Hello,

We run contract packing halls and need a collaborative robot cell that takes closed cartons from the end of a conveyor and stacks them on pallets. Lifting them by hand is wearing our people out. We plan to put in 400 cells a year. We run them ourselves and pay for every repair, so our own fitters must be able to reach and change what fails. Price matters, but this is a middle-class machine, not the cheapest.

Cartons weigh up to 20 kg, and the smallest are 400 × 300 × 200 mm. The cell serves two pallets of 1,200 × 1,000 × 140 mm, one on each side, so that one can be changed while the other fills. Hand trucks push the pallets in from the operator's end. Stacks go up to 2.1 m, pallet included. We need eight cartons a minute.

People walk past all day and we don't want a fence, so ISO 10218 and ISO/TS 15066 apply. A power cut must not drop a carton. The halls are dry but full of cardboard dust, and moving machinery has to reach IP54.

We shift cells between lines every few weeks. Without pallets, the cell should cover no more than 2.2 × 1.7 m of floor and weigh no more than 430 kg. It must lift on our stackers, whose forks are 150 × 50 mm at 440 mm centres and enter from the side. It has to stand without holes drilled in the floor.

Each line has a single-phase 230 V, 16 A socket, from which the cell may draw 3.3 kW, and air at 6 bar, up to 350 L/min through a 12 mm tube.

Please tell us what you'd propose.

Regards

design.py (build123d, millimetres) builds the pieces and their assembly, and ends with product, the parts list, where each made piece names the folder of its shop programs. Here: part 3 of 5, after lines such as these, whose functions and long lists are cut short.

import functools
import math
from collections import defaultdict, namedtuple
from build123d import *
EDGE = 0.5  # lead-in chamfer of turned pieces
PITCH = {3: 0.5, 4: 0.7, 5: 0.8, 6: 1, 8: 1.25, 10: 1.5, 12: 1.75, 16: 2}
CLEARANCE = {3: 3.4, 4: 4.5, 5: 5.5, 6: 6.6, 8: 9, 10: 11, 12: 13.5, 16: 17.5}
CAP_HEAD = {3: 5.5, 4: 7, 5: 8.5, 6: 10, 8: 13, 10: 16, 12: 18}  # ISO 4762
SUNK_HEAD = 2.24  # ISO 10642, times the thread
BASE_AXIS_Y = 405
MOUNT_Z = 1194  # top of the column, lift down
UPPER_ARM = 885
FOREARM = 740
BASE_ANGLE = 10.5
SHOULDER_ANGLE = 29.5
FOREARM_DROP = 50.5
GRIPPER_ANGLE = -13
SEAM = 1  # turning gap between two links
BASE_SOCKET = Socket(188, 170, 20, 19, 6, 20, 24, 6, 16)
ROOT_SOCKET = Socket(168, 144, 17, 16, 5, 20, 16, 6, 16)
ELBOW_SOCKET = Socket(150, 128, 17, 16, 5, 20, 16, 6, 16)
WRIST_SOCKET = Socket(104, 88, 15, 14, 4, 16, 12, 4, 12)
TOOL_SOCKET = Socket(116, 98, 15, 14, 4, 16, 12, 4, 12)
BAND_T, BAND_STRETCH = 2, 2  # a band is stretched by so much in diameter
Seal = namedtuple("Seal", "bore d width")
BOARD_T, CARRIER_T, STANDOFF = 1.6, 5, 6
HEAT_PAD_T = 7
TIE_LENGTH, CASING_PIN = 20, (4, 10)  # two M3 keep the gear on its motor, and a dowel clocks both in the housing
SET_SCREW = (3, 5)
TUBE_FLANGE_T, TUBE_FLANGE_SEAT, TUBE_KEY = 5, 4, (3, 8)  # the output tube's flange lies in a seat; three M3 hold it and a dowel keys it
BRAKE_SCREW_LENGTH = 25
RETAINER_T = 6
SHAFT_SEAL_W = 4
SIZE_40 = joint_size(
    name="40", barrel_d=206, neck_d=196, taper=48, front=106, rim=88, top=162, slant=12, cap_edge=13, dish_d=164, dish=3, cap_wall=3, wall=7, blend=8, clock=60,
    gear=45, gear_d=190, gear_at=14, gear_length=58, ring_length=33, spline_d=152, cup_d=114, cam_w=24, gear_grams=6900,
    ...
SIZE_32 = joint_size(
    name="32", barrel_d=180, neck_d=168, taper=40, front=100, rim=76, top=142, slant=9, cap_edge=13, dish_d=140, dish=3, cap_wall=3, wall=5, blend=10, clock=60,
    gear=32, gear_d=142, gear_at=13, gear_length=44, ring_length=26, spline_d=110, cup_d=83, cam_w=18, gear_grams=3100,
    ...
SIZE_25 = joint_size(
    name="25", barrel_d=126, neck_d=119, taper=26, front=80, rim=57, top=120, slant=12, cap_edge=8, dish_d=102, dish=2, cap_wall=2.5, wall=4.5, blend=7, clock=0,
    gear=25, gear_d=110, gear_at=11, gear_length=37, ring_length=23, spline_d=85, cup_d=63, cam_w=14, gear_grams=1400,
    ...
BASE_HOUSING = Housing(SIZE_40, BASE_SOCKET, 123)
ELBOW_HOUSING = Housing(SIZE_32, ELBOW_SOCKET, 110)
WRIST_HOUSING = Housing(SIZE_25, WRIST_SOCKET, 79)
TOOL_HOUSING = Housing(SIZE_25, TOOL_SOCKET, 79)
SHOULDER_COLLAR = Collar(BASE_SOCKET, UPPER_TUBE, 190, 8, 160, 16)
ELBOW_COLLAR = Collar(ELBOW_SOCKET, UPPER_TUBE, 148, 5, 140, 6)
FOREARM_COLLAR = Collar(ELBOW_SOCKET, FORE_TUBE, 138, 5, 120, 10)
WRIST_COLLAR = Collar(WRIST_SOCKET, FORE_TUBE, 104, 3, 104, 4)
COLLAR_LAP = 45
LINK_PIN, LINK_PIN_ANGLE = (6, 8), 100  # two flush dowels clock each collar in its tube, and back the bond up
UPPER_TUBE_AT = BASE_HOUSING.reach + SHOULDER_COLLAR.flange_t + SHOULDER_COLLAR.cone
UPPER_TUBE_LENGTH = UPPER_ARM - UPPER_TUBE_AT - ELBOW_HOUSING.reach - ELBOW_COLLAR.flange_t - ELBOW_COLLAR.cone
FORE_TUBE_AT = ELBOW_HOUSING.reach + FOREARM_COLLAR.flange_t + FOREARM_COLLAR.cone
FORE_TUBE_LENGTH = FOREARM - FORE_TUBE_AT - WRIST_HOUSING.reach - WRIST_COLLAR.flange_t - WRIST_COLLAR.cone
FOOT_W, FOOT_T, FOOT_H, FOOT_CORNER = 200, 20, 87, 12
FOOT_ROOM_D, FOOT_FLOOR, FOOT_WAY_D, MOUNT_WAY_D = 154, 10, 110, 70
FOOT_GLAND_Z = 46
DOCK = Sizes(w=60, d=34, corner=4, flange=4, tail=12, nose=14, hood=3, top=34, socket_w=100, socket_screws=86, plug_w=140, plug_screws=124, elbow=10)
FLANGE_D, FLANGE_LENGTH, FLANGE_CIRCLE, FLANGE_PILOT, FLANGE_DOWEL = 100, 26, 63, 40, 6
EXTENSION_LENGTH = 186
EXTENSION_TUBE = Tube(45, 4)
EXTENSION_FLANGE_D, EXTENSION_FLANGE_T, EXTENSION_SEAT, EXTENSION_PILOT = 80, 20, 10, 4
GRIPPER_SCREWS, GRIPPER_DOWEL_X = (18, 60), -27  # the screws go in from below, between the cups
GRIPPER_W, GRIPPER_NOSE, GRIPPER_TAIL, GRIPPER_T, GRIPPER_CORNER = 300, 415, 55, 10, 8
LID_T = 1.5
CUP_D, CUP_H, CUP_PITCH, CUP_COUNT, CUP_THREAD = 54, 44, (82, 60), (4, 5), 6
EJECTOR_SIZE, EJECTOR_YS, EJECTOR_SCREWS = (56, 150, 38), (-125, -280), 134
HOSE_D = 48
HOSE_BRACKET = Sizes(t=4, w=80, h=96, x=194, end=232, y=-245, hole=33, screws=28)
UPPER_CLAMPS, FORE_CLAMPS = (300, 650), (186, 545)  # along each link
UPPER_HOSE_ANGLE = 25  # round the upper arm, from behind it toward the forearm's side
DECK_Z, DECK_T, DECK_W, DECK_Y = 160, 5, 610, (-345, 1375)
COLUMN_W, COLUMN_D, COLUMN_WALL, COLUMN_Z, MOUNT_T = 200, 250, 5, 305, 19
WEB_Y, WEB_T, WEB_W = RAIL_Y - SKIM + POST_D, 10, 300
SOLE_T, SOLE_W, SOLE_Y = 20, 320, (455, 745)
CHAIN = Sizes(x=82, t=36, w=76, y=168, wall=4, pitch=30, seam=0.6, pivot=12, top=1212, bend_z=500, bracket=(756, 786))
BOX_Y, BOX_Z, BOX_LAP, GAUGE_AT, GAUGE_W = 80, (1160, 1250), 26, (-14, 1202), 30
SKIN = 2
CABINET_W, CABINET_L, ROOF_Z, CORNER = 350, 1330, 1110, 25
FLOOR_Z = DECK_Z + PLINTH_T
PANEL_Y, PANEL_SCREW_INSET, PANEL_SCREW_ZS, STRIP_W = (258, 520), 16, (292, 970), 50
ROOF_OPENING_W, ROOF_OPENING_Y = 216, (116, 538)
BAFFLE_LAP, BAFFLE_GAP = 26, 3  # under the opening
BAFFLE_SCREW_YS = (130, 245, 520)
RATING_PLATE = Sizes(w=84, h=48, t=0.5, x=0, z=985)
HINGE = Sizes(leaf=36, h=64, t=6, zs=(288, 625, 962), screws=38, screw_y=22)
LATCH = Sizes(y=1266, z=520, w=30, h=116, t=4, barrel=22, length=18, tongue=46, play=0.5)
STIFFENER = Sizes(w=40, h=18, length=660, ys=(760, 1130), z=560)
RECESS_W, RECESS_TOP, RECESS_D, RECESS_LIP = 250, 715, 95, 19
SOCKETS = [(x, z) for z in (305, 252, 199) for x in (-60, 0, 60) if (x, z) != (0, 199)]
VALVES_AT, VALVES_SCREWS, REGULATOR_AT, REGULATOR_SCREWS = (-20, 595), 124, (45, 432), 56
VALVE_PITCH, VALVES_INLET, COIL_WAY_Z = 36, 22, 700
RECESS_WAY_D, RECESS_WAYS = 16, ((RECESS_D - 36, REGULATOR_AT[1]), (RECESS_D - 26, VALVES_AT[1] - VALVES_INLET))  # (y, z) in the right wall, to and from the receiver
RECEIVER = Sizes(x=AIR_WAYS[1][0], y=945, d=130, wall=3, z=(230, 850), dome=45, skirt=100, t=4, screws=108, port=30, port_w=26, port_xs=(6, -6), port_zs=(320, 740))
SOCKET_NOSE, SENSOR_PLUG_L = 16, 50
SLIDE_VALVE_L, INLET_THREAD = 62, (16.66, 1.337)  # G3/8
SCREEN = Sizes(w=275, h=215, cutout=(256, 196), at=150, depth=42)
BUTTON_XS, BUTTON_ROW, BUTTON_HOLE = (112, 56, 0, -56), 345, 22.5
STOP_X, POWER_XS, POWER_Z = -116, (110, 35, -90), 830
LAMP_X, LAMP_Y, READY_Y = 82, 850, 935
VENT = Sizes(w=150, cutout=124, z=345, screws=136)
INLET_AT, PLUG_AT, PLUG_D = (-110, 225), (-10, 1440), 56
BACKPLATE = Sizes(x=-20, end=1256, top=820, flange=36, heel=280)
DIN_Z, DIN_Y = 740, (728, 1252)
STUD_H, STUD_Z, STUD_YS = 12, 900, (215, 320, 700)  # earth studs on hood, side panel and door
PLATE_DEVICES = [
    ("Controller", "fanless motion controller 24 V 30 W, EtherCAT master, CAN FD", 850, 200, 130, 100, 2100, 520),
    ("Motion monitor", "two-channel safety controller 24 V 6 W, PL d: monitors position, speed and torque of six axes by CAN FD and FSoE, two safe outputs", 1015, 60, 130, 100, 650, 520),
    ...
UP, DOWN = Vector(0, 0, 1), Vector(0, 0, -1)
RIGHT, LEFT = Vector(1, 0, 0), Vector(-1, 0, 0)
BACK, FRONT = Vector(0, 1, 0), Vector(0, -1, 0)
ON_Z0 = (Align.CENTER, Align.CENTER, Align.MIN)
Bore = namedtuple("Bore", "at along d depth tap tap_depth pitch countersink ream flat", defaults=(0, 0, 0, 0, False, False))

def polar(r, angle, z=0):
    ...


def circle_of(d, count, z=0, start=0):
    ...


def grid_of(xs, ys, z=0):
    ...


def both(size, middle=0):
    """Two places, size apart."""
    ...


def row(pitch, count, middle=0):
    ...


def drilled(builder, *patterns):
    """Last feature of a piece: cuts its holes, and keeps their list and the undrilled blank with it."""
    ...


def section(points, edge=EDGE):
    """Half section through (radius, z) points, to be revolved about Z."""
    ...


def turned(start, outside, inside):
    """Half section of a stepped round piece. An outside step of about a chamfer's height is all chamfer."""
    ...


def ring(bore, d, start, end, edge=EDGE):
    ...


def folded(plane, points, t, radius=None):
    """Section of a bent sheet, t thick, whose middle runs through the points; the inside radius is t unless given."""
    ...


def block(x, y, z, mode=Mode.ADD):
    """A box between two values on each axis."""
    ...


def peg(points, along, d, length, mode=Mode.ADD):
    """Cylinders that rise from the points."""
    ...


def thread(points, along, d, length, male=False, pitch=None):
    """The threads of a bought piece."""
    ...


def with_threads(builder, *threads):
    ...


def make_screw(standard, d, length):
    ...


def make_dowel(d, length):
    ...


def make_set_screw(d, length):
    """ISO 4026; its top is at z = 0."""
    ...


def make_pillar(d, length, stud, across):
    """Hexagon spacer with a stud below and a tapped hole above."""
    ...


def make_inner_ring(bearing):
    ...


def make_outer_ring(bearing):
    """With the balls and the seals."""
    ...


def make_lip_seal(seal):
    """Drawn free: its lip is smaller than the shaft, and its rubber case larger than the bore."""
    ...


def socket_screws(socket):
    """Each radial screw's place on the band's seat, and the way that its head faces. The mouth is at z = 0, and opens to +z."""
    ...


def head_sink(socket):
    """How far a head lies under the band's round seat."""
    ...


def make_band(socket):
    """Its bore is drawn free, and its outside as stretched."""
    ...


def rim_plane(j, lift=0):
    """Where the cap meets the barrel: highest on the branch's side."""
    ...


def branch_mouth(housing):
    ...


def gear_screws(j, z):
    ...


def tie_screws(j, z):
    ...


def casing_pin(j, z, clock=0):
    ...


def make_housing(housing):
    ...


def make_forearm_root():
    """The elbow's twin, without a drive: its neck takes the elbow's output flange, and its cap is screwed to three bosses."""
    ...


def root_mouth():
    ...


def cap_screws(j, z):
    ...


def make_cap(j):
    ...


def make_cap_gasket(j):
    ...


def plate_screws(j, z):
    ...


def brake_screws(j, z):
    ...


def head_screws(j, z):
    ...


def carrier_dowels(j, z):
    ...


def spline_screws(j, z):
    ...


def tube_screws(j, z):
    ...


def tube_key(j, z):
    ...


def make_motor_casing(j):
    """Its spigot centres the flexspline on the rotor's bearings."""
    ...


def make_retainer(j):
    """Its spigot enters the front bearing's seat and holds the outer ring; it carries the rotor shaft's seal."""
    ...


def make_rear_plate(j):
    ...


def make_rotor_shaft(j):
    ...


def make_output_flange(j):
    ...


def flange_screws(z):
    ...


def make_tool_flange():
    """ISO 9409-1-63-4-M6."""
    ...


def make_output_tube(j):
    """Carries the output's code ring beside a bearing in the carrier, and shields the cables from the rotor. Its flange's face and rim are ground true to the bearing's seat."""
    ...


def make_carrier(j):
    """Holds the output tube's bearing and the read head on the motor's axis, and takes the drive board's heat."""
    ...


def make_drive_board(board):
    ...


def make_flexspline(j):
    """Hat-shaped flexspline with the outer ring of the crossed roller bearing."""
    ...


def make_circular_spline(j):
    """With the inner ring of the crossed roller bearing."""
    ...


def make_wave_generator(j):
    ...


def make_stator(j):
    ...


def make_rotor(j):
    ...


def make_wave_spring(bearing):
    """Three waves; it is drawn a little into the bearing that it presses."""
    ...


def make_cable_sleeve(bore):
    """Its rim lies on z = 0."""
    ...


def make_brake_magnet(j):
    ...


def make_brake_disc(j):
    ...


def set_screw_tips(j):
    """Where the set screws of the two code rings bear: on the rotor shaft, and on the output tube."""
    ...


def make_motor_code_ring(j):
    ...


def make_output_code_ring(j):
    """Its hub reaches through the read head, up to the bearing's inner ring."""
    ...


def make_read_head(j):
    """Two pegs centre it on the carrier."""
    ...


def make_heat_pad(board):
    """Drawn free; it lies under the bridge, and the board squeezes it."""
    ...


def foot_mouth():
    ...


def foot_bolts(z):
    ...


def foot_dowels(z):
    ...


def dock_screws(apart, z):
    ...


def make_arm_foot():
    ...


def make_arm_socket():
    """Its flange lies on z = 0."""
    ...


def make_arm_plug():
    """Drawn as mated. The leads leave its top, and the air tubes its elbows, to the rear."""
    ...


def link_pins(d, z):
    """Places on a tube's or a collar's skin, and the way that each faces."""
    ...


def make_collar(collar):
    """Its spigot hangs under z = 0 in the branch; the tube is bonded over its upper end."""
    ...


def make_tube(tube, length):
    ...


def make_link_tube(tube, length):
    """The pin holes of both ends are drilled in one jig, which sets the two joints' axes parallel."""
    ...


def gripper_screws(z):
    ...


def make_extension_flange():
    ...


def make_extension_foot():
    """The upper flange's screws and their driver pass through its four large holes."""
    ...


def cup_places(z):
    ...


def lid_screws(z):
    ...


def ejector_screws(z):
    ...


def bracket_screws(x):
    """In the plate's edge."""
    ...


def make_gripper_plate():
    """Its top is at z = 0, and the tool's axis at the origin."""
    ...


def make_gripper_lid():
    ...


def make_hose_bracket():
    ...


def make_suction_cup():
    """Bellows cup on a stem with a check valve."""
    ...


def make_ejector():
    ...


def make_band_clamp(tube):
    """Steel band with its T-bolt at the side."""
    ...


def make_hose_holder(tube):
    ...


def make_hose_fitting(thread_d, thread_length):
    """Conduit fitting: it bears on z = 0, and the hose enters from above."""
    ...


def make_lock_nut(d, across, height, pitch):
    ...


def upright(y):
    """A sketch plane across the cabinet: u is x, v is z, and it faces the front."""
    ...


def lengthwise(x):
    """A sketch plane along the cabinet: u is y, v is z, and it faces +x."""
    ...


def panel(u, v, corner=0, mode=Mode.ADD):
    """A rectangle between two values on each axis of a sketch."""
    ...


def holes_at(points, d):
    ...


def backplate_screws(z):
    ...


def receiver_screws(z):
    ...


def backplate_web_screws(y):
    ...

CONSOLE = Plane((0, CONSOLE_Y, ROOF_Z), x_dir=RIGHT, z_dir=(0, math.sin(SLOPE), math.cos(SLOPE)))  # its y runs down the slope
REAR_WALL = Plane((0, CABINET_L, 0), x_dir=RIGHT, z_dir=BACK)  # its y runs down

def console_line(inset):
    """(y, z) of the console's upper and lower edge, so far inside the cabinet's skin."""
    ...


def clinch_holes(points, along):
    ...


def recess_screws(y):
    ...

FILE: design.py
@functools.cache
def make_door_stiffener():
    s = STIFFENER
    y = (s.w - SKIN) / 2
    with BuildPart() as channel:
        extrude(folded(Plane.XY, [(s.h, -y), (SKIN / 2, -y), (SKIN / 2, y), (s.h, y)], SKIN), s.length / 2, both=True)
    return channel.part


@functools.cache
def make_side_panel():
    with BuildPart() as sheet:
        with BuildSketch(lengthwise(-SKIN / 2)):
            panel(PANEL_Y, (FLOOR_Z + 0.5, ROOF_Z - SKIN - 0.5))
            holes_at([(y, z) for y in panel_screw_ys() for z in PANEL_SCREW_ZS], CLEARANCE[4])
        extrude(amount=SKIN)
    return sheet.part


def panel_screw_ys():
    return PANEL_Y[0] + PANEL_SCREW_INSET, PANEL_Y[1] - PANEL_SCREW_INSET


@functools.cache
def make_lap_strip():
    """Welded behind a seam, for the side panel's screws"""
    with BuildPart() as strip:
        block(both(SKIN), both(STRIP_W), (FLOOR_Z + 20, ROOF_Z - 20))
        return drilled(strip, clinch_holes([(SKIN / 2, PANEL_SCREW_INSET, z) for z in PANEL_SCREW_ZS], LEFT))


def vent_screws(lift):
    return [REAR_WALL.from_local_coords((x, y, lift)) for x in both(VENT.screws) for y in both(VENT.screws, -VENT.z)]


def baffle_screws(z):
    return grid_of(both(ROOF_OPENING_W + BAFFLE_LAP), BAFFLE_SCREW_YS, z)


@functools.cache
def make_roof():
    """Roof, console and rear wall, from one strip."""
    upper, lower = console_line(SKIN / 2)
    x = CABINET_W / 2
    with BuildPart() as roof:
        extrude(folded(Plane.YZ, [(0, upper[1]), upper, lower, (lower[0], FLOOR_Z)], SKIN), x, both=True)
        chamfer(roof.edges().filter_by(Axis.Z).group_by(Axis.Y)[0], CORNER)
        with BuildSketch(Plane.XY.offset(ROOF_Z)):
            panel(both(ROOF_OPENING_W), ROOF_OPENING_Y, 5)
            with Locations(*grid_of(both(2 * LAMP_X), (LAMP_Y, READY_Y))):
                Circle(BUTTON_HOLE / 2)
            with Locations(*baffle_screws(0)):
                Circle(CLEARANCE[5] / 2)
        with BuildSketch(CONSOLE):
            panel(both(SCREEN.cutout[0]), both(SCREEN.cutout[1], SCREEN.at), 2)
            with Locations(*[(u, BUTTON_ROW) for u in (*BUTTON_XS, STOP_X)]):
                Circle(BUTTON_HOLE / 2)
        with BuildSketch(REAR_WALL):
            panel(both(VENT.cutout), both(VENT.cutout, -VENT.z), 2)
            with Locations(*[(u, -POWER_Z) for u in POWER_XS], (INLET_AT[0], -INLET_AT[1])):
                Circle(BUTTON_HOLE / 2)
        extrude(amount=-SKIN, mode=Mode.SUBTRACT)
        return drilled(roof, clinch_holes(vent_screws(0), FRONT))

@functools.cache
def make_roof_baffle():
    """Closes the roof's opening from below, to less than a finger round the column and the chain."""
    lap, gap, c = BAFFLE_LAP, BAFFLE_GAP, CHAIN
    with BuildPart() as baffle:
        with BuildSketch(Plane.XY.offset(ROOF_Z - SKIN)):
            panel(both(ROOF_OPENING_W + 2 * lap), (ROOF_OPENING_Y[0] - lap / 2, ROOF_OPENING_Y[1] + lap / 2), 5)
            panel(both(COLUMN_W + 2 * gap), both(COLUMN_D + 2 * gap, BASE_AXIS_Y), 2 * COLUMN_WALL, Mode.SUBTRACT)
            panel(both(c.t + 2 * gap, c.x), both(c.w + 2 * gap, c.y), 2, Mode.SUBTRACT)
            holes_at(baffle_screws(0), CLEARANCE[6])
        extrude(amount=-SKIN)
    return baffle.part


def air_screws(y):
    return [Vector(x, y, z) for (middle, z), apart in ((VALVES_AT, VALVES_SCREWS), ((REGULATOR_AT[0], REGULATOR_AT[1] + 52), REGULATOR_SCREWS)) for x in both(apart, middle)]


@functools.cache
def make_air_recess():
    x, front, back = (RECESS_W + SKIN) / 2, 1.5 * SKIN, RECESS_D + SKIN / 2
    half = [(x, back), (x, front), (RECESS_W / 2 + RECESS_LIP, front)]
    with BuildPart() as recess:
        extrude(folded(Plane.XY.offset(FLOOR_Z), [(-u, v) for u, v in half[::-1]] + half, SKIN), RECESS_TOP - FLOOR_Z)
        peg([(u, RECESS_D, z) for u, z in SOCKETS], BACK, 16.5, SKIN, Mode.SUBTRACT)
        peg([(VALVES_AT[0], RECESS_D, VALVES_AT[1])], BACK, 40, SKIN, Mode.SUBTRACT)
        peg([(VALVES_AT[0], RECESS_D, COIL_WAY_Z)], BACK, RECESS_WAY_D, SKIN, Mode.SUBTRACT)
        peg([(RECESS_W / 2, y, z) for y, z in RECESS_WAYS], RIGHT, RECESS_WAY_D, SKIN, Mode.SUBTRACT)
        return drilled(recess, clinch_holes(recess_screws(SKIN)[0] + air_screws(RECESS_D), BACK))


@functools.cache
def make_recess_lid():
    z = RECESS_TOP + SKIN / 2
    with BuildPart() as lid:
        extrude(folded(Plane.YZ, [(1.5 * SKIN, z + 21), (1.5 * SKIN, z), (RECESS_D + SKIN, z)], SKIN), RECESS_W / 2 + SKIN, both=True)
        return drilled(lid, clinch_holes(recess_screws(SKIN)[1], BACK))


def device_screws(device, x):
    _, _, y, _, height, _, _, z = device
    return [Vector(x, y, v) for v in both(height + 16, z)]


def din_screws(x):
    return [Vector(x, y, DIN_Z) for y in (DIN_Y[0] + 10, sum(DIN_Y) / 2, DIN_Y[1] - 10)]


def mounting_screws(x):
    return din_screws(x) + [p for device in PLATE_DEVICES for p in device_screws(device, x)]


@functools.cache
def make_backplate():
    """Its face is at BACKPLATE.x; its flanges are screwed to the deck and to the mast."""
    b, front = BACKPLATE, WEB_Y + WEB_T
    x = b.x - SKIN / 2
    with BuildPart() as plate:
        extrude(folded(upright(SOLE_Y[1] + 10), [(b.x + b.flange, DECK_Z + SKIN / 2), (x, DECK_Z + SKIN / 2), (x, b.top)], SKIN), SOLE_Y[1] + 10 - b.end)
        extrude(folded(Plane.XY.offset(b.heel), [(b.x + b.flange, front + SKIN / 2), (x, front + SKIN / 2), (x, b.end)], SKIN), b.top - b.heel)
        peg(backplate_screws(DECK_Z), UP, CLEARANCE[6], SKIN, Mode.SUBTRACT)
        peg(backplate_web_screws(front), BACK, CLEARANCE[6], SKIN, Mode.SUBTRACT)
        peg(mounting_screws(b.x), LEFT, CLEARANCE[5], SKIN, Mode.SUBTRACT)
    return plate.part


# ---------------------------------------------------------------- cabinet, bought pieces
@functools.cache
def make_hinge_leaf(side):
    """The cabinet's leaf (-1) has the pin and the outer knuckles, the door's (1) the middle one. The pin is Z; the sheet lies at -x."""
    h = HINGE
    own = [(-h.h / 6 + 0.1, h.h / 6 - 0.1)] if side > 0 else [(-h.h / 2, -h.h / 6), (h.h / 6, h.h / 2)]
    with BuildPart() as leaf:
        block((-h.t, 0), (0, side * h.leaf), both(h.h))
        peg([(0, 0, -h.h / 2)], UP, 2 * h.t - 1.6, h.h, Mode.SUBTRACT)
        for low, high in own:
            peg([(0, 0, low)], UP, 2 * h.t - 2, high - low)
            block((-h.t, 0), (0, side * h.t), (low, high))
        peg([(0, 0, -h.h / 2)], UP, 5 + 0.1 * (side > 0), h.h, Mode.SUBTRACT if side > 0 else Mode.ADD)
        return drilled(leaf, [Bore(Vector(0, side * h.screw_y, z), LEFT, CLEARANCE[4], h.t + 1, countersink=4 * SUNK_HEAD) for z in both(h.screws)])


@functools.cache
def make_latch_body():
    """Its escutcheon lies on z = 0 and runs along y."""
    c = LATCH
    with BuildPart() as latch:
        with BuildSketch(Plane((0, c.h / 2 - 20, 0))):
            RectangleRounded(c.w, c.h, 5)
        extrude(amount=c.t)
        peg([(0, 0, 0)], DOWN, c.barrel, c.length)
        peg([(0, 0, c.t)], DOWN, 12.1, c.t + c.length, Mode.SUBTRACT)
    return with_threads(latch, thread([(0, 0, 0)], DOWN, c.barrel, c.length, male=True, pitch=1.5))


@functools.cache
def make_latch_lever():
    c = LATCH
    end = -c.length - 2.6
    with BuildPart() as lever:
        with BuildSketch(Plane((0, c.h / 2 - 20, c.t + 0.1))):
            RectangleRounded(c.w - 10, c.h - 14, 4)
        extrude(amount=5)
        peg([(0, 0, c.t + 0.1)], DOWN, 12, c.t + c.length + 0.2)
        block(both(8), both(8), (end, -c.length))
        peg([(0, 0, end)], UP, 5, 12, Mode.SUBTRACT)
    return with_threads(lever, thread([(0, 0, end)], UP, 5, 12))


@functools.cache
def make_latch_tongue():
    """Cranked to bear behind the rebate; it points along x."""
    c = LATCH
    root, tip = -c.length - 1.6, -2 * SKIN - c.play - 1.5
    with BuildPart() as tongue:
        extrude(folded(Plane.XZ, [(-10, root), (20, root), (24, tip), (c.tongue, tip)], 3, 1), 9, both=True)
        block(both(8.1), both(8.1), both(4, root), Mode.SUBTRACT)
    return tongue.part


@functools.cache
def make_panel_part(barrel, depth, head):
    """A button, lamp, socket or gland for a round hole: head is (radius, height) from the panel outward."""
    with BuildPart() as part:
        revolve(section([(0, -depth), (barrel / 2, -depth), (barrel / 2, 0), *head, (0, head[-1][1])]), Axis.Z)
    return with_threads(part, thread([(0, 0, 0)], DOWN, barrel, min(depth, 20), male=True, pitch=1.5))


@functools.cache
def make_earth_stud():
    """With its lug, two toothed washers and nut in one solid; its foot is on z = 0"""
    with BuildPart() as stud:
        peg([(0, 0, 0)], UP, 14, 4)
        with BuildSketch(Plane.XY.offset(4)):
            RegularPolygon(5, 6, major_radius=False)
        extrude(amount=5)
        peg([(0, 0, 0)], UP, 6, STUD_H)
    return stud.part


@functools.cache
def make_rating_plate():
    p = RATING_PLATE
    with BuildPart() as plate:
        with BuildSketch(upright(0)):
            panel(both(p.w, p.x), both(p.h, p.z), 3)
        extrude(amount=p.t)
    return plate.part


@functools.cache
def make_mains_plug():
    """IEC 60309, 16 A; the cord enters at z = 0."""
    with BuildPart() as plug:
        revolve(section([(0, 0), (12, 0), (16, 28), (PLUG_D / 2, 46), (PLUG_D / 2, 88), (21.7, 88), (21.7, 124), (19, 124), (19, 90), (0, 90)]), Axis.Z)
        peg(circle_of(17.5, 3, 90), UP, 5, 30)
    return plug.part


@functools.cache
def make_screen():
    s = SCREEN
    with BuildPart() as screen:
        with BuildSketch():
            RectangleRounded(s.w, s.h, 6)
        extrude(amount=6)
        block(both(s.w - 52), both(s.h - 52), (5, 6), Mode.SUBTRACT)
        with BuildSketch():
            RectangleRounded(s.cutout[0] - 0.4, s.cutout[1] - 0.4, 3)
        extrude(amount=-s.depth)
    return screen.part


@functools.cache
def make_filter_fan():
    v = VENT
    with BuildPart() as fan:
        with BuildSketch():
            RectangleRounded(v.w, v.w, 4)
        extrude(amount=6)
        with BuildSketch():
            RectangleRounded(v.cutout - 1, v.cutout - 1, 3)
        extrude(amount=-60)
        peg([(0, 0, 0)], DOWN, v.cutout - 10, 60, Mode.SUBTRACT)
        with Locations(*[(0, y, 0) for y in row(10.5, 11)]):
            Box(v.cutout - 6, 6, 6, align=ON_Z0, mode=Mode.SUBTRACT)
        peg(grid_of(both(v.screws), both(v.screws)), UP, CLEARANCE[4], 6, Mode.SUBTRACT)
    return fan.part


def valve_ports():
    return grid_of(row(VALVE_PITCH, 3), both(30), 58)


@functools.cache
def make_valve_block():
    """Three solenoid valves on a manifold; it lies on z = 0, and y is up."""
    with BuildPart() as valves:
        block(both(VALVES_SCREWS + 14), both(60), (0, 6))
        block(both(VALVES_SCREWS - 14), both(70), (0, 24))
        for x in row(VALVE_PITCH, 3):
            block(both(27, x), (-45, 45), (24, 58))
        peg(grid_of(both(VALVES_SCREWS), [0]), UP, CLEARANCE[4], 6, Mode.SUBTRACT)
        ports = [(grid_of(row(VALVE_PITCH, 3), [45 * side], 41), FRONT * side) for side in (-1, 1)] + [(valve_ports(), DOWN)]
        for points, inward in ports:
            peg(points, inward, 10, 10, Mode.SUBTRACT)
    return with_threads(valves, *[thread(points, inward, 10, 10, pitch=1) for points, inward in ports])


@functools.cache
def make_push_in_fitting():
    """With its release ring and a blanking plug; it bears on z = 0."""
    with BuildPart() as fitting:
        revolve(turned(-8, [(10, 0), (14, 15), (11, 17), (16, 19), (8, 24)], [(6, 15), (0, 24)]), Axis.Z)
        with BuildSketch():
            RegularPolygon(7.5, 6, major_radius=False)
            Circle(3, mode=Mode.SUBTRACT)
        extrude(amount=6)
    return with_threads(fitting, thread([(0, 0, 0)], DOWN, 10, 8, male=True, pitch=1))


@functools.cache
def make_valve_coil():
    with BuildPart() as coil:
        block(both(24), (45, 82), (26, 56))
        block(both(20), (52, 76), (56, 78))
        peg([(0, 82, 41)], BACK, 14, 8)
        peg([(0, 45, 41)], FRONT, 10, 8)
    return with_threads(coil, thread([(0, 45, 41)], FRONT, 10, 8, male=True, pitch=1))


@functools.cache
def make_silencer():
    with BuildPart() as fitting:
        revolve(turned(-8, [(10, 0), (14, 8), (19, 30), (15, 34)], [(6, 34)]), Axis.Z)
    return with_threads(fitting, thread([(0, 0, 0)], DOWN, 10, 8, male=True, pitch=1))


@functools.cache
def make_regulator():
    """Filter-regulator G1/2 on its bracket; it lies on z = 0, and y is up."""
    with BuildPart() as unit:
        block(both(REGULATOR_SCREWS + 16), (20, 60), (0, 3))
        block(both(56), both(56), (0, 64))
        peg([(0, 28, 36)], BACK, 40, 22)
        peg([(0, 50, 36)], BACK, 32, 30)
        peg([(0, -28, 36)], FRONT, 46, 62)
        peg([(0, -90, 36)], FRONT, 14, 14)
        block(both(30), both(30), (64, 70))
        peg([(-28, 0, 36)], RIGHT, 20.96, 14, Mode.SUBTRACT)
        peg(grid_of(both(REGULATOR_SCREWS), [52]), UP, CLEARANCE[4], 3, Mode.SUBTRACT)
    return with_threads(unit, thread([(-28, 0, 36)], RIGHT, 20.96, 14, pitch=1.814))


@functools.cache
def make_slide_valve():
    d, pitch = INLET_THREAD
    with BuildPart() as valve:
        revolve(turned(-11, [(20.96, 0), (24, 8), (30, 38), (22, SLIDE_VALVE_L)], [(11, SLIDE_VALVE_L - 12), (d, SLIDE_VALVE_L)]), Axis.Z)
    return with_threads(valve, thread([(0, 0, 0)], DOWN, 20.96, 11, male=True, pitch=1.814), thread([(0, 0, SLIDE_VALVE_L)], DOWN, d, 12, pitch=pitch))


@functools.cache
def make_inlet_elbow():
    """It bears on z = 0, and the supply's tube enters along x."""
    (d, pitch), middle = INLET_THREAD, 19
    with BuildPart() as elbow:
        revolve(turned(-9, [(d, 0), (21, 6), (22, middle + 11)], [(11, middle + 6), (0, middle + 11)]), Axis.Z)
        peg([(0, 0, middle)], RIGHT, 20, 30)
        peg([(0, 0, middle)], RIGHT, 12, 30, Mode.SUBTRACT)
        peg([(0, 0, 0)], UP, 11, middle + 6, Mode.SUBTRACT)
    return with_threads(elbow, thread([(0, 0, 0)], DOWN, d, 9, male=True, pitch=pitch))


def receiver_ports():
    """The mouths of the inlet's check valve and of the outlet."""
    r = RECEIVER
    return [Vector(r.x + x, r.y - r.d / 2 - r.port, z) for x, z in zip(r.port_xs, r.port_zs)]


def pressure_switch_seat():
    """On the check valve, ahead of its seat."""
    return receiver_ports()[0] + Vector(0, RECEIVER.port_w / 2, RECEIVER.port_w / 2)


@functools.cache
def make_air_receiver():
    """Upright on a skirt, with the drain cock under it."""
    r = RECEIVER
    with BuildPart() as receiver:
        with Locations((r.x, r.y, DECK_Z)):
            Box(r.d, r.d, r.t, align=ON_Z0)
            Cylinder(r.skirt / 2, r.z[0] + r.dome / 2 - DECK_Z, align=ON_Z0)
            Cylinder(r.skirt / 2 - r.wall, r.z[0] + r.dome / 2 - DECK_Z, align=ON_Z0, mode=Mode.SUBTRACT)
        peg([(r.x, r.y, (DECK_Z + r.z[0]) / 2)], LEFT, 44, r.skirt, Mode.SUBTRACT)
        peg([(r.x, r.y, r.z[0])], DOWN, 16, 35)
        for p in receiver_ports():
            block(both(r.port_w, p.X), (p.Y, r.y), both(r.port_w, p.Z))
        for inset, mode in ((0, Mode.ADD), (r.wall, Mode.SUBTRACT)):
            half = ring(0, r.d - 2 * inset, r.z[0] + inset, r.z[1] - inset, 0)
            revolve(Pos(r.x, r.y) * half.fillet_2d(r.dome - inset, [v for v in half.vertices() if v.X > 1]), Axis((r.x, r.y, 0), UP), mode=mode)
        peg(receiver_ports(), BACK, 8, r.d / 2, Mode.SUBTRACT)
        peg([pressure_switch_seat()], DOWN, 10, r.port_w / 2, Mode.SUBTRACT)
        peg(receiver_screws(DECK_Z), UP, CLEARANCE[6], r.t, Mode.SUBTRACT)
    return with_threads(receiver, thread([pressure_switch_seat()], DOWN, 10, 9, pitch=1))


@functools.cache
def make_pressure_switch():
    with BuildPart() as switch:
        revolve(turned(-7, [(10, 0), (19, 42), (12, 55)], [(0, 55)]), Axis.Z)
        with BuildSketch():
            RegularPolygon(10, 6, major_radius=False)
        extrude(amount=8)
    return with_threads(switch, thread([(0, 0, 0)], DOWN, 10, 7, male=True, pitch=1))


@functools.cache
def make_signal_socket():
    """Takes an M12 sensor plug (IEC 61076-2-101); its hexagon lies on z = 0."""
    with BuildPart() as socket:
        revolve(turned(-14, [(16, SOCKET_NOSE)], [(0, SOCKET_NOSE - 9), (12, SOCKET_NOSE)]), Axis.Z)
        with BuildSketch():
            RegularPolygon(11, 6, major_radius=False)
        extrude(amount=5)
    return with_threads(socket, thread([(0, 0, 0)], DOWN, 16, 14, male=True, pitch=1.5), thread([(0, 0, SOCKET_NOSE)], DOWN, 12, 9, pitch=1))


@functools.cache
def make_sensor_plug():
    """The socket's nose ends at z = 0."""
    with BuildPart() as plug:
        revolve(turned(-7, [(12, 0), (20, 8), (17, 12), (18, 34), (11, SENSOR_PLUG_L)], [(0, SENSOR_PLUG_L)]), Axis.Z)
    return with_threads(plug, thread([(0, 0, 0)], DOWN, 12, 7, male=True, pitch=1))


@functools.cache
def make_vacuum_switch():
    with BuildPart() as switch:
        block(both(GAUGE_W + 4), both(GAUGE_W + 4), (0, 18))
        block(both(22), (-4, 11), (17, 18), Mode.SUBTRACT)
        block(both(GAUGE_W + 0.4), both(GAUGE_W + 0.4), (-16, 0))
    return switch.part


@functools.cache
def make_din_rail():
    """EN 60715, 35 x 7.5; it lies on z = 0 and runs along x."""
    with BuildPart() as rail:
        extrude(folded(Plane.YZ, [(-17.5, 7), (-13, 7), (-13, 0.5), (13, 0.5), (13, 7), (17.5, 7)], 1, 0.5), (DIN_Y[1] - DIN_Y[0]) / 2, both=True)
        peg([(p.Y - sum(DIN_Y) / 2, 0, 0) for p in din_screws(0)], UP, CLEARANCE[5], 1, Mode.SUBTRACT)
    return rail.part


@functools.cache
def make_rail_device(w, h, depth):
    with BuildPart() as device:
        block(both(w), both(h), (3, 0.7 * depth))
        block(both(w), both(45), (3, depth))
        block(both(w), both(33), (3, 7.5), Mode.SUBTRACT)
        block(both(w), both(35), (6.5, 7.5), Mode.SUBTRACT)
    return device.part


@functools.cache
def make_plate_device(w, h, depth):
    with BuildPart() as device:
        block(both(w), both(h + 32), (0, 2))
        block(both(w), both(h), (0, depth))
        with Locations(*[(x, 0, depth) for x in row(10, int(w / 10) - 2)]):
            Box(4, 0.7 * h, 6, mode=Mode.SUBTRACT)
        peg(grid_of([0], both(h + 16)), UP, CLEARANCE[5], 2, Mode.SUBTRACT)
    return device.part


@functools.cache
def make_grommet(hole, sheet):
    """Its rim lies on z = 0."""
    with BuildPart() as grommet:
        revolve(turned(-sheet - 1.5, [(hole + 1.4, -sheet), (hole, 0), (hole + 8, 2)], [(0.86 * hole - 1, 2)]), Axis.Z)
    return grommet.part


# ---------------------------------------------------------------- the parts list
ALU, CAST_ALU, STEEL, SHEET = "aluminium 6061-T6", "aluminium A356", "mild steel S235", "aluminium 5052-H32"
GEAR_STEEL, RACE_STEEL = "alloy steel 42CrMo4", "bearing steel 100Cr6"
TEAL, ORANGE, GREY, BLACK, SILVER = "#5fa597 paint", "#ee4f2a plastic", "#a3acb2 paint", "#1c1f20 paint", "#c9cbce paint"
shapes, pieces = {}, {}
places, bodies = defaultdict(list), defaultdict(list)
joins, joints, couples, drives, stops, cables = [], [], [], [], [], []


def made(name, shape, material, finish, **more):
    shapes[name] = shape
    pieces[name] = {"folder": name.lower().replace(" ", "_"), "material": material, "finish": finish, **more}
    return name


def bought(name, shape, sold_as, grams, finish="steel", material=STEEL, **more):
    """A unit of several materials is given its main one"""
    shapes[name] = shape
    pieces[name] = {"bought": sold_as, "grams": round(grams, 1), "finish": finish, "material": material, **more}
    if hasattr(shape, "threads"):
        pieces[name]["threads"] = shape.threads
    return name


def standard(name, shape, sold_as):
    shapes[name] = shape
    pieces[name] = {"bought": sold_as}
    return name


def cap_screw(d, length):
    return standard(f"Cap screw M{d}x{length}", make_screw("ISO4762", d, length), f"ISO4762 M{d}x{length}")


def button_screw(d, length):
    return standard(f"Button screw M{d}x{length}", make_screw("ISO7380", d, length), f"ISO7380 M{d}x{length}")


def sunk_screw(d, length):
    return standard(f"Countersunk screw M{d}x{length}", make_screw("ISO10642", d, length), f"ISO10642 M{d}x{length}")


def sealing_screw(d, length):
    return bought(f"Sealing screw M{d}x{length}", make_screw("ISO7380", d, length), f"button head screw M{d} x {length} with an O-ring under its head", 0.008 * d * d * length,
                  "stainless steel", "stainless steel 304", threads=thread([(0, 0, 0)], DOWN, d, length, male=True))


def dowel(d, length):
    return standard(f"Dowel {d}x{length}", make_dowel(d, length), f"ISO2338 {d}x{length}")


def pillar(d, length, stud):
    return bought(f"Pillar M{d}x{length}", make_pillar(d, length, stud, CAP_HEAD[d]), f"hexagon spacer M{d} x {length}, male-female", 0.018 * d * d * length, "zinc steel")


def carrier_post(j):
    """Thick and of aluminium, to lead the drive's heat into the motor's casing and on to the housing."""
    d, shape = j.board.screw, make_pillar(j.board.screw, j.pillar, 2 * j.board.screw, j.board.post)
    return bought(f"Pillar M{d}x{j.pillar}", shape, f"aluminium hexagon spacer M{d} x {j.pillar}, {j.board.post} across flats, male-female", 0.0027 * shape.volume, "aluminium", ALU)


def grommet(hole, sheet):
    return bought(f"Grommet {hole}", make_grommet(hole, sheet), f"cable grommet {hole}", hole / 7, "black rubber", "rubber EPDM")


def place(name, body, *locations):
    """Sets copies of a piece on a body, and gives their names."""
    first = len(places[name]) + 1
    places[name] += locations or [Location()]
    names = [f"{name}-{k}" for k in range(first, len(places[name]) + 1)]
    bodies[body] += names
    return names


def copies(name):
    return [location * shapes[name] for location in places[name]]


def frame_at(origin, z_dir=UP, x_dir=None):
    return Plane(origin, x_dir=x_dir, z_dir=z_dir).location


def point(frame, p):
    return (frame * Location(Vector(p))).position


def way(frame, direction):
    return point(frame, direction) - frame.position


def put(names, direction, travel):
    return {"put": names, "from": direction, "travel": travel}


def group(name, group_steps, direction, travel):
    """Built aside, then put in as one."""
    return [{"group": name, "steps": group_steps}, put(["@" + name], direction, travel)]


def fasten(name, body, frame, points, facing, aside=None):
    """Screws or pillars at points of a frame, with their heads facing one way; gives their step. aside: the way to them, if it isn't along them.
    All screws of the arm, the gripper and the lift are set with threadlocker."""
    names = place(name, body, *[frame * frame_at(p, facing) for p in points])
    direction, travel = way(frame, facing), 2 - shapes[name].bounding_box().min.Z
    return {"put": names, "path": [direction * travel, aside]} if aside else put(names, direction, travel)


def join(first, second, how):
    joins.extend([a, b, how] for a in first for b in second)


def rounded(value):
    """Plain numbers and lists for the product's description."""
    if isinstance(value, dict):
        return {key: rounded(item) for key, item in value.items()}
    if isinstance(value, (list, tuple, Vector)):
        return [rounded(item) for item in value]
    return round(value, 5) if isinstance(value, float) else value


ACROSS = polar(1, BASE_ANGLE)  # shoulder, elbow and wrist turn about it
OUTWARD = polar(1, BASE_ANGLE - 90)
ALONG_UPPER = OUTWARD * math.sin(math.radians(SHOULDER_ANGLE)) + UP * math.cos(math.radians(SHOULDER_ANGLE))
ALONG_FORE = OUTWARD * math.cos(math.radians(FOREARM_DROP)) + DOWN * math.sin(math.radians(FOREARM_DROP))
FOOT = Pos(0, BASE_AXIS_Y, MOUNT_Z)
BASE_AT = FOOT.position + UP * (FOOT_H + SEAM + SIZE_40.front)
SHOULDER_AT = BASE_AT - ACROSS * (BASE_HOUSING.reach + SEAM + SIZE_40.front)
ELBOW_AT = SHOULDER_AT + ALONG_UPPER * UPPER_ARM
ROOT_AT = ELBOW_AT + ACROSS * (2 * SIZE_32.front + SEAM)
WRIST_AT = ROOT_AT + ALONG_FORE * FOREARM
TOOL_AT = WRIST_AT - ACROSS * (SIZE_25.front + SEAM + TOOL_HOUSING.reach)
FLANGE_AT = TOOL_AT + DOWN * (SIZE_25.front + SEAM + FLANGE_LENGTH)
GRIPPER = Pos(FLANGE_AT + DOWN * (EXTENSION_LENGTH + LID_T)) * Rot(0, 0, GRIPPER_ANGLE)
UPPER_HOSE_SIDE = ALONG_UPPER.cross(ACROSS) * math.cos(math.radians(UPPER_HOSE_ANGLE)) + ACROSS * math.sin(math.radians(UPPER_HOSE_ANGLE))
ROOT = frame_at(ROOT_AT, ACROSS, ALONG_FORE)
ELBOW_BEND = 90 - SHOULDER_ANGLE + FOREARM_DROP

# name, casting, its frame, the body that carries it, the body on its output and that one's x, ratio, rated and peak N m, degrees a second, range
Drive = namedtuple("Drive", "name housing frame body output output_x ratio rated peak speed range")
J1 = Drive("base", BASE_HOUSING, frame_at(BASE_AT, UP, -ACROSS), "turret", "column", RIGHT, 120, 630, 900, 110, (-180 - BASE_ANGLE, 180 - BASE_ANGLE))
J2 = Drive("shoulder", BASE_HOUSING, frame_at(SHOULDER_AT, -ACROSS, ALONG_UPPER), "upper arm", "turret", UP, 160, 810, 1140, 90, (-100 - SHOULDER_ANGLE, 100 - SHOULDER_ANGLE))
J3 = Drive("elbow", ELBOW_HOUSING, frame_at(ELBOW_AT, -ACROSS, -ALONG_UPPER), "upper arm", "forearm", ALONG_FORE, 120, 280, 450, 140, (-155 - ELBOW_BEND, 155 - ELBOW_BEND))
J4 = Drive("wrist", WRIST_HOUSING, frame_at(WRIST_AT, ACROSS, -ALONG_FORE), "forearm", "hand", UP, 100, 130, 200, 180, (-180, 180))
J5 = Drive("tool", TOOL_HOUSING, frame_at(TOOL_AT, UP, ACROSS), "hand", "gripper", polar(1, GRIPPER_ANGLE), 100, 130, 200, 180, (-360, 360))
HOUSING_NAMES = {BASE_HOUSING: "Base housing", ELBOW_HOUSING: "Elbow housing", WRIST_HOUSING: "Wrist housing", TOOL_HOUSING: "Tool housing"}


def core_frame(drive):
    """The frame of a joint's motor and boards: z = 0 on the housing's output face."""
    j = drive.housing.size
    return drive.frame * Pos(0, 0, -j.front) * Rot(0, 0, j.clock)


def output_frame(drive):
    return frame_at(core_frame(drive).position, way(drive.frame, UP), drive.output_x)


def mouth_frame(drive):
    return drive.frame * branch_mouth(drive.housing).location


def fit_bearing(bearing, body, rotor, frame):
    sold_as = f"ball bearing {bearing.name}-2RS, {bearing.bore} x {bearing.d} x {bearing.width}"
    inner = place(bought(f"Bearing {bearing.name} inner ring", make_inner_ring(bearing), sold_as, 0.35 * bearing.grams, material=RACE_STEEL), rotor, frame)
    return inner, place(bought(f"Bearing {bearing.name} outer ring", make_outer_ring(bearing), sold_as, 0.65 * bearing.grams, material=RACE_STEEL), body, frame)


def lip_seal(seal):
    size = f"{seal.bore}x{seal.d}x{seal.width}"
    return bought(f"Lip seal {size}", make_lip_seal(seal), f"radial shaft seal {size}", (seal.d**2 - seal.bore**2) * seal.width / 1200, "black rubber", "rubber NBR")


def fit_cap(j, body, frame, casting):
    """Self-adhesive gasket, cap and its three screws."""
    back = way(frame, UP)
    gasket = place(made(f"Cap gasket {j.name}", make_cap_gasket(j), "foam", "dark grey foam"), body, frame * rim_plane(j).location)
    join(gasket, casting, "glue")
    cap = place(made(f"Cap {j.name}", make_cap(j), "PC-ABS V0", ORANGE), body, frame)
    return [put(gasket, back, j.top), put(cap, back, j.top), fasten(sealing_screw(j.board.screw, 2 * j.board.screw + 2), body, frame, cap_screws(j, j.well_at - j.front + 2.2), UP)]


def fit_spigot_pin(socket, body, mouth, spigot):
    """Gives its step."""
    pin = place(dowel(socket.pin, socket.pin_length), body, mouth * frame_at((socket.d / 2 - BAND_T - 1, 0, -socket.band / 2), LEFT))
    join(pin, spigot, "press")
    return put(pin, way(mouth, RIGHT), socket.pin_length + 2)


def fit_set_screw(body, frame, tip):
    d, length = SET_SCREW
    screw = place(standard(f"Set screw M{d}x{length}", make_set_screw(d, length), f"ISO4026 M{d}x{length}"), body, frame * frame_at(tip + LEFT * length, LEFT))
    return put(screw, way(frame, LEFT), 20)

def fit_joint(drive):
    """One joint, built up in its housing. Gives the casting's name, the steps, and those of the cap, which waits until the arm is wired."""
    j, body, name = drive.housing.size, drive.body, drive.name
    rotor, board, size = f"{name} rotor", j.board, j.name
    core, output = core_frame(drive), output_frame(drive)
    back = way(core, UP)
    front, length = -back, j.front + j.top

    # motor
    motor = f"frameless servo motor 48 V {j.motor}, {j.stator_d} across"
    casing = place(made(f"Motor casing {size}", make_motor_casing(j), ALU, "aluminium"), body, core)
    stator = place(bought(f"Stator {size}", make_stator(j), motor, 0.8 * j.motor_grams, "copper"), body, core)
    shaft = place(made(f"Rotor shaft {size}", make_rotor_shaft(j), GEAR_STEEL, "steel"), rotor, core)
    magnets = place(bought(f"Rotor {size}", make_rotor(j), motor, 0.2 * j.motor_grams, "blackened steel"), rotor, core)
    front_inner, front_outer = fit_bearing(j.front_bearing, body, rotor, core * Pos(0, 0, j.gear_rear))
    rear_inner, rear_outer = fit_bearing(j.rear_bearing, body, rotor, core * Pos(0, 0, j.plate_at))
    spring = bought(f"Wave spring {size}", make_wave_spring(j.rear_bearing), f"bearing preload wave spring for {j.rear_bearing.name}, free height 3.5", make_wave_spring(j.rear_bearing).volume / 128, material="spring steel", flexible=True)
    spring = place(spring, body, core * Pos(0, 0, j.plate_at + j.rear_bearing.width))
    plate = place(made(f"Rear plate {size}", make_rear_plate(j), ALU, "aluminium"), body, core)
    retainer = place(made(f"Retainer {size}", make_retainer(j), ALU, "aluminium"), body, core)
    shaft_seal = place(lip_seal(Seal(j.front_bearing.bore, j.shaft_seal_d, SHAFT_SEAL_W)), body, core * Pos(0, 0, j.gear_rear - 0.5 - SHAFT_SEAL_W))
    tube_seal = place(lip_seal(j.tube_seal), rotor, core * Pos(0, 0, j.cam_at + EDGE))
    brake = f"spring-applied power-off brake {j.brake}, counterbored for its screws, its disc sliding on a square hub"
    magnet = place(bought(f"Brake magnet {size}", make_brake_magnet(j), brake, 0.88 * j.brake_grams, "zinc steel"), body, core)
    disc = place(bought(f"Brake disc {size}", make_brake_disc(j), brake, 0.12 * j.brake_grams), rotor, core)
    motor_ring = place(bought(f"Motor code ring {size}", make_motor_code_ring(j), "magnetic code ring, 17 bits, on a hub with a set screw", j.code_d / 2, "blackened steel"), rotor, core)

    # strain-wave gear; three lip seals and liquid gasket on the bolted faces keep its grease in
    gear, short = f"strain wave reducer size {j.gear}, {drive.ratio}:1, with crossed roller bearing", f"{j.gear} R{drive.ratio}"
    flexspline = place(bought(f"Flexspline {short}", make_flexspline(j), gear, 0.42 * j.gear_grams, material=GEAR_STEEL), body, core)
    spline = place(bought(f"Circular spline {short}", make_circular_spline(j), gear, 0.42 * j.gear_grams, material=GEAR_STEEL), drive.output, output)
    cam = place(bought(f"Wave generator {short}", make_wave_generator(j), gear, 0.16 * j.gear_grams, material=RACE_STEEL), rotor, core)
    pin = place(dowel(*CASING_PIN), body, core * Pos(casing_pin(j, j.shoulder - CASING_PIN[1] / 2)[0]))
    pilots = place(dowel(*board.dowel), body, *[core * frame_at(p, DOWN) for p in carrier_dowels(j, j.carrier_at + CARRIER_T)])
    motor_tip, output_tip = set_screw_tips(j)
    cartridge = [
        put(casing, back, 0), put(pin, back, length), put(stator, back, length),
        *group(f"{name} rotor", [put(shaft, back, 0), put(tube_seal, front, 10), put(magnets, back, length), put(rear_inner + rear_outer, back, length)], back, length),
        put(front_inner + front_outer, front, length), put(spring, back, length), *group(f"{name} rear plate", [put(plate, back, 0), put(pilots, back, 20)], back, length),
        fasten(cap_screw(board.screw, 20 if j.plate_back - j.casing_end > 9 else 16), body, core, plate_screws(j, j.plate_back), UP),
        *group(f"{name} retainer", [put(retainer, back, 0), put(shaft_seal, back, 10)], front, length),
        fasten(cap_screw(j.small_screw, 4 * j.small_screw), body, core, circle_of(j.retainer_circle, 3, j.gear_rear - RETAINER_T), DOWN),
        put(magnet + disc, back, length),
        fasten(cap_screw(j.small_screw, BRAKE_SCREW_LENGTH), body, core, brake_screws(j, j.brake_seats), UP),
        put(motor_ring, back, 20), fit_set_screw(rotor, core, motor_tip), fasten(carrier_post(j), body, core, circle_of(board.circle, 3, j.plate_back), UP),
        put(flexspline + spline + cam, front, length), fasten(cap_screw(3, TIE_LENGTH), body, core, tie_screws(j, j.shoulder - 1 - TIE_LENGTH), DOWN) | {"travel": j.gear_length}]

    # housing, output and boards
    casting = place(made(HOUSING_NAMES[drive.housing], make_housing(drive.housing), CAST_ALU, TEAL), body, drive.frame)
    seal = place(lip_seal(j.seal), body, core * Pos(0, 0, 2))
    flange = made("Tool flange", make_tool_flange(), ALU, "aluminium") if drive is J5 else made(f"Output flange {size}", make_output_flange(j), "aluminium 7075-T6", "aluminium")
    flange = place(flange, drive.output, output)
    tube = place(made(f"Output tube {size}", make_output_tube(j), GEAR_STEEL, "steel"), drive.output, output)
    key = place(dowel(*TUBE_KEY), drive.output, output * Pos(tube_key(j, j.tube_at - TUBE_KEY[1] / 2)[0]))
    output_steps = [put(flange, back, 0), put(key, back, 15), put(tube, back, 30), fasten(cap_screw(3, j.tube_screw_length), drive.output, output, tube_screws(j, j.gear_at - j.floor), DOWN)]
    sleeve_steps = []
    if drive is not J5:  # the shaft's leads are threaded on the bench, lug by lug; then a slit sleeve, in which they twist, is pressed into each end
        bore = j.tube_d - 2 * j.tube_wall
        sleeve = bought(f"Cable sleeve {bore}", make_cable_sleeve(bore), f"slit flanged cable sleeve {bore}", bore / 15, "black rubber", "rubber EPDM")
        outer, inner = place(sleeve, drive.output, output * Pos(0, 0, j.gear_at - j.floor)), place(sleeve, drive.output, output * frame_at((0, 0, j.tube_end), DOWN))
        join(outer, flange, "press")
        join(inner, tube, "press")
        output_steps.append(fit_spigot_pin(j.socket, drive.output, output * Pos(0, 0, -SEAM), flange))
        sleeve_steps = [put(outer, front, 30), put(inner, back, 30)]
    output_ring = place(bought(f"Output code ring {size}", make_output_code_ring(j), "magnetic code ring, absolute, 20 bits, on a hub with a set screw", j.code_d / 2, "blackened steel"), drive.output, core)
    tube_inner, tube_outer = fit_bearing(j.tube_bearing, body, drive.output, core * Pos(0, 0, j.carrier_at))
    carrier_frame = core * Pos(0, 0, j.carrier_at)
    carrier = place(made(f"Carrier {board.name}", make_carrier(j), "aluminium 5052-H32", "aluminium"), body, carrier_frame)
    head = place(bought(f"Read head {board.name}", make_read_head(j), "two-track absolute encoder read head 5 V, BiSS at TTL levels", j.code_d / 3, "green plastic", "PBT-GF30"), body, carrier_frame)
    pad = bought(f"Thermal pad {board.name}", make_heat_pad(board), f"insulating thermal gap pad {HEAT_PAD_T} thick, 6 W/mK, tacky", make_heat_pad(board).volume / 330, "grey rubber", "silicone")
    pad = place(pad, body, carrier_frame * Pos(0, 0, CARRIER_T))
    drive_board = place(made(f"Drive board {board.name}", make_drive_board(board), "FR4", "green"), body, core * Pos(0, 0, j.board_at))
    fitting = [
        put(casting, back, 0), *group(f"{name} cartridge", cartridge, front, length),
        fasten(cap_screw(j.gear_screw, j.ring_screw_length), body, core, gear_screws(j, j.ring_at), DOWN), put(seal, front, 20),
        *group(f"{name} output", output_steps, front, length),
        fasten(cap_screw(j.gear_screw, j.spline_screw_length), drive.output, output, spline_screws(j, j.gear_at - j.floor), DOWN),
        put(output_ring, back, j.top), fit_set_screw(drive.output, core, output_tip), put(tube_inner + tube_outer, back, j.top),
        *group(f"{name} carrier", [put(carrier, back, 0), put(head, front, 10), fasten(cap_screw(3, 10), body, carrier_frame, head_screws(j, CARRIER_T), UP)], back, j.top), *sleeve_steps,
        fasten(pillar(board.screw, STANDOFF, CARRIER_T + board.screw + 1), body, carrier_frame, circle_of(board.circle, 3, CARRIER_T), UP), put(pad, back, j.top), put(drive_board, back, j.top),
        fasten(pillar(board.screw, j.cap_pillar, 6), body, core, circle_of(board.circle, 3, j.board_at + BOARD_T), UP)]

    join(stator, casing, "glue")
    join(pin, casing, "press")
    join(magnets, shaft, "glue")
    join(front_inner + rear_inner + cam + disc + tube_seal, shaft, "press")
    join(shaft_seal, retainer, "press")
    join(seal, casting, "press")
    join(pilots, plate, "press")
    join(key, flange, "press")
    join(tube_inner, tube, "press")
    parent, child = (drive.output, body) if drive in (J1, J2) else (body, drive.output)
    axis = UP if drive in (J1, J5) else ACROSS
    joints.append({"name": name, "type": "hinge", "on": parent, "moves": child, "at": core.position, "axis": axis, "range": drive.range})
    joints.append({"name": rotor, "type": "hinge", "on": body, "moves": rotor, "at": core.position, "axis": axis})
    # with the flexspline fixed the circular spline follows the wave generator, one turn in ratio + 1
    couples.append({"follows": rotor, "drive": name, "ratio": (drive.ratio + 1) * (1 if parent == body else -1), "between": cam + (spline if parent == body else flexspline), "unit": True})
    drives.append({"joint": name, "by": stator + magnets, "rated": drive.rated, "peak": drive.peak, "speed": drive.speed, "brake": True})
    return casting, fitting, fit_cap(j, body, drive.frame, casting)


def close_socket(socket, body, mouth, owner):
    """The radial screws of a mouth, and the band over them."""
    screw = sunk_screw(socket.screw, socket.length)
    closing = [fasten(screw, body, mouth, [p - facing * head_sink(socket)], facing) for p, facing in socket_screws(socket)]
    band = place(bought(f"Sealing band {socket.d}", make_band(socket), f"elastic sealing band {socket.d} x {socket.band}", socket.d / 16, TEAL, "rubber NBR"), body, mouth)
    join(band, owner, "press")
    return closing + [{"put": band, "in_place": "opened"}]


def fit_link(name, body, start, end, collars, tube_at, length, clamps, hose_side):
    """A tube with its hose clamps and its two collars, between two mouths."""
    along, tube, origin = way(start, UP), collars[0][1].tube, point(start, DOWN * (tube_at - collars[0][1].flange_t - collars[0][1].cone))
    link = place(made(f"{name} tube", make_link_tube(tube, length), ALU, SILVER), body, frame_at(origin + along * tube_at, along, way(start, RIGHT)))
    link_steps = [put(link, along, 0)]
    for at in clamps:
        frame, sold_as = frame_at(origin + along * at, along, hose_side), f"holder for a conduit {HOSE_D} across, on a band clamp for tube {tube.d}"
        band = place(bought(f"Band clamp {tube.d}", make_band_clamp(tube), sold_as, tube.d, "stainless steel", "stainless steel 304"), body, frame * Rot(180, 0, 0))
        holder = place(bought(f"Hose holder {tube.d}", make_hose_holder(tube), sold_as, 60, "black plastic", "PA6"), body, frame)
        join(band, link + holder, "clamp")
        link_steps.append(put(band + holder, along, length))
    for (label, collar), mouth in zip(collars, (start, end)):
        fitting = place(made(label, make_collar(collar), ALU, "aluminium"), body, mouth)
        join(fitting, link, "glue")
        link_steps += [put(fitting, way(mouth, DOWN), COLLAR_LAP + 5), fit_spigot_pin(collar.socket, body, mouth, fitting)]
        for p, facing in link_pins(tube.d, collar.flange_t + collar.cone + COLLAR_LAP / 2):
            pin = place(dowel(*LINK_PIN), body, mouth * frame_at(p, -facing))
            join(pin, fitting, "press")
            link_steps.append(put(pin, way(mouth, facing), LINK_PIN[1] + 2))
    return group(name.lower() + " link", link_steps, along, 30)


def fit_gripper():
    body, b, t = "gripper", HOSE_BRACKET, EXTENSION_FLANGE_T
    lid_top = GRIPPER * Pos(0, 0, LID_T)
    upper = lid_top * Pos(0, 0, EXTENSION_LENGTH) * Rot(180, 0, 0)
    flanges = place(made("Extension flange", make_extension_flange(), ALU, "aluminium"), body, upper) + place(made("Extension foot", make_extension_foot(), ALU, "aluminium"), body, lid_top)
    tube = place(made("Extension tube", make_tube(EXTENSION_TUBE, EXTENSION_LENGTH - 2 * (t - EXTENSION_SEAT)), ALU, "aluminium"), body, lid_top * Pos(0, 0, t - EXTENSION_SEAT))
    join(flanges, tube, "weld")  # TIG fillets
    pin = place(dowel(FLANGE_DOWEL, 16), body, upper * Pos(FLANGE_CIRCLE / 2, 0, -8))
    join(pin, ["Tool flange-1"], "press")
    plate = place(made("Gripper plate", make_gripper_plate(), ALU, "aluminium"), body, GRIPPER)
    lid = place(made("Gripper lid", make_gripper_lid(), "aluminium 5052-H32", "aluminium"), body, GRIPPER)
    join(lid, plate, "glue")  # the adhesive seals the channels
    key = place(dowel(FLANGE_DOWEL, 16), body, GRIPPER * Pos(GRIPPER_DOWEL_X, 0, -8))
    join(key, plate, "press")
    sold_as = "multi-stage vacuum ejector, 6 bar, 140 L/min, with non-return flap, a blow-off port that opens at 1.5 bar, silencer and an O-ring round its port"
    ejectors = place(bought("Ejector", make_ejector(), sold_as, 400, "aluminium", ALU), body, *[lid_top * Pos(0, y) for y in EJECTOR_YS])
    bracket = place(made("Hose bracket", make_hose_bracket(), "aluminium 5052-H32", "aluminium"), body, GRIPPER)
    shelf = GRIPPER * Pos(b.x, b.y, b.h)
    fitting = place(bought("Hose end fitting", make_hose_fitting(32, 12), f"fitting for a conduit {HOSE_D} across, with a reducer to M32 x 1.5", 50, "black plastic", "PA6"), body, shelf)
    nut = place(lock_nut(32), body, shelf * Pos(0, 0, -b.t - 6))
    cups = place(bought("Suction cup", make_suction_cup(), f"bellows suction cup {CUP_D} with check valve and sealing ring, M{CUP_THREAD}", 24, "red rubber", "rubber NBR"), body, *[GRIPPER * Pos(p) for p in cup_places(-GRIPPER_T)])
    gripper = [put(plate, UP, 0), put(cups, DOWN, 10), put(lid, UP, 10), put(key, UP, 20), fasten(button_screw(4, 8), body, lid_top, lid_screws(0), UP),
               put(ejectors, UP, 10), fasten(cap_screw(4, 16), body, lid_top, ejector_screws(7), UP),
               put(bracket, way(GRIPPER, RIGHT), 10), fasten(button_screw(5, 12), body, GRIPPER, bracket_screws(GRIPPER_W / 2 + b.t), RIGHT), put(fitting, UP, 20), put(nut, DOWN, 20)]
    return [put(pin, DOWN, 20), *group("extension", [put(tube, UP, 0), put(flanges[:1], UP, 15), put(flanges[1:], DOWN, 15)], DOWN, 20),
            fasten(cap_screw(6, 30), body, upper, flange_screws(t), UP) | {"travel": EXTENSION_LENGTH + 20}, *group("gripper", gripper, DOWN, 20),
            fasten(cap_screw(6, 25), body, GRIPPER, gripper_screws(-GRIPPER_T), DOWN) | {"travel": CUP_H + 30}]


def fit_arm():
    """From the foot outward."""
    pins = place(dowel(8, 24), "column", *[FOOT * Pos(p) for p in foot_dowels(-12)])
    join(pins, ["Arm mount-1"], "press")
    foot = place(made("Arm foot", make_arm_foot(), ALU, "#a9c4bd paint"), "column", FOOT)
    gland = place(bought("Hose start fitting", make_hose_fitting(25, 14), f"fitting for a conduit {HOSE_D} across, with a reducer to M25 x 1.5", 50, "black plastic", "PA6"), "column", FOOT * frame_at((0, BASE_SOCKET.d / 2, FOOT_GLAND_Z), BACK))
    # The chain's leads pass the column's grommet with bare crimp contacts, which then click into the socket; those of the base joint's tail click into the plug.
    contacts = "keyed and floating, with 2 x 60 A and 6 signal crimp contacts and 4 air contacts"
    socket = place(bought("Arm socket", make_arm_socket(), f"modular docking socket, {contacts}", 110, "black plastic", "PA6-GF30 V0"), "column", FOOT)
    plug = place(bought("Arm connector", make_arm_plug(), f"modular docking plug, {contacts}", 150, "black plastic", "PA6-GF30 V0"), "column", FOOT)
    foot_steps = [put(foot, UP, 0), put(plug, UP, FOOT_H), fasten(button_screw(4, 12), "column", FOOT, dock_screws(DOCK.plug_screws, FOOT_FLOOR + DOCK.flange), UP)]
    order = [put(pins, UP, 20), put(socket, UP, 20), fasten(button_screw(4, 10), "column", FOOT, dock_screws(DOCK.socket_screws, DOCK.flange), UP),
             *group("foot", foot_steps, UP, 30), fasten(cap_screw(12, 35), "column", FOOT, foot_bolts(FOOT_T), UP)]
    (base, shoulder, elbow, wrist, tool), (base_steps, shoulder_steps, elbow_steps, wrist_steps, tool_steps), caps = zip(*[fit_joint(drive) for drive in (J1, J2, J3, J4, J5)])
    order += group("base joint", base_steps, UP, 30) + close_socket(BASE_SOCKET, "column", FOOT * foot_mouth().location, foot) + [put(gland, BACK, 20)]
    shoulder_steps += fit_link("Upper arm", "upper arm", mouth_frame(J2), mouth_frame(J3), [("Shoulder collar", SHOULDER_COLLAR), ("Elbow collar", ELBOW_COLLAR)],
                               UPPER_TUBE_AT, UPPER_TUBE_LENGTH, UPPER_CLAMPS, UPPER_HOSE_SIDE)
    shoulder_steps += close_socket(BASE_SOCKET, "upper arm", mouth_frame(J2), shoulder)
    order += group("shoulder joint", shoulder_steps, -ACROSS, 30) + close_socket(BASE_SOCKET, "turret", mouth_frame(J1), base)
    order += group("elbow joint", elbow_steps, ALONG_UPPER, 30) + close_socket(ELBOW_SOCKET, "upper arm", mouth_frame(J3), elbow)

    root = place(made("Forearm root", make_forearm_root(), CAST_ALU, TEAL), "forearm", ROOT)
    root_mouth_frame = ROOT * branch_mouth(ELBOW_HOUSING).location
    forearm = [put(root, UP, 0)] + fit_link("Forearm", "forearm", root_mouth_frame, mouth_frame(J4), [("Forearm collar", FOREARM_COLLAR), ("Wrist collar", WRIST_COLLAR)],
                                            FORE_TUBE_AT, FORE_TUBE_LENGTH, FORE_CLAMPS, ALONG_FORE.cross(ACROSS))
    order += group("forearm", forearm + close_socket(ELBOW_SOCKET, "forearm", root_mouth_frame, root), ACROSS, 30)
    order += close_socket(ROOT_SOCKET, "forearm", ROOT * root_mouth().location, root)
    order += group("wrist joint", wrist_steps, ALONG_FORE, 30) + close_socket(WRIST_SOCKET, "forearm", mouth_frame(J4), wrist)
    order += group("tool joint", tool_steps, -ACROSS, 30) + close_socket(TOOL_SOCKET, "hand", mouth_frame(J5), tool)
    # with the leads threaded and plugged in, the caps go on
    return order + sum(caps, []) + fit_cap(SIZE_32, "forearm", ROOT, root) + fit_gripper()


# ---------------------------------------------------------------- base, lift and cabinet, as they go together
def lock_nut(d, pitch=1.5):
    across, height = {16: (20, 4), 18: (24, 4), 22: (27, 5), 25: (36, 14), 32: (38, 6)}[d]
    return bought(f"Lock nut M{d}", make_lock_nut(d, across, height, pitch), f"lock nut M{d} x {pitch}", (across**2 - d**2) * height / 150, "zinc steel")


def nut_m5():
    return standard("Nut M5", make_lock_nut(5, 8, 4.7, PITCH[5]), "ISO4032 M5")
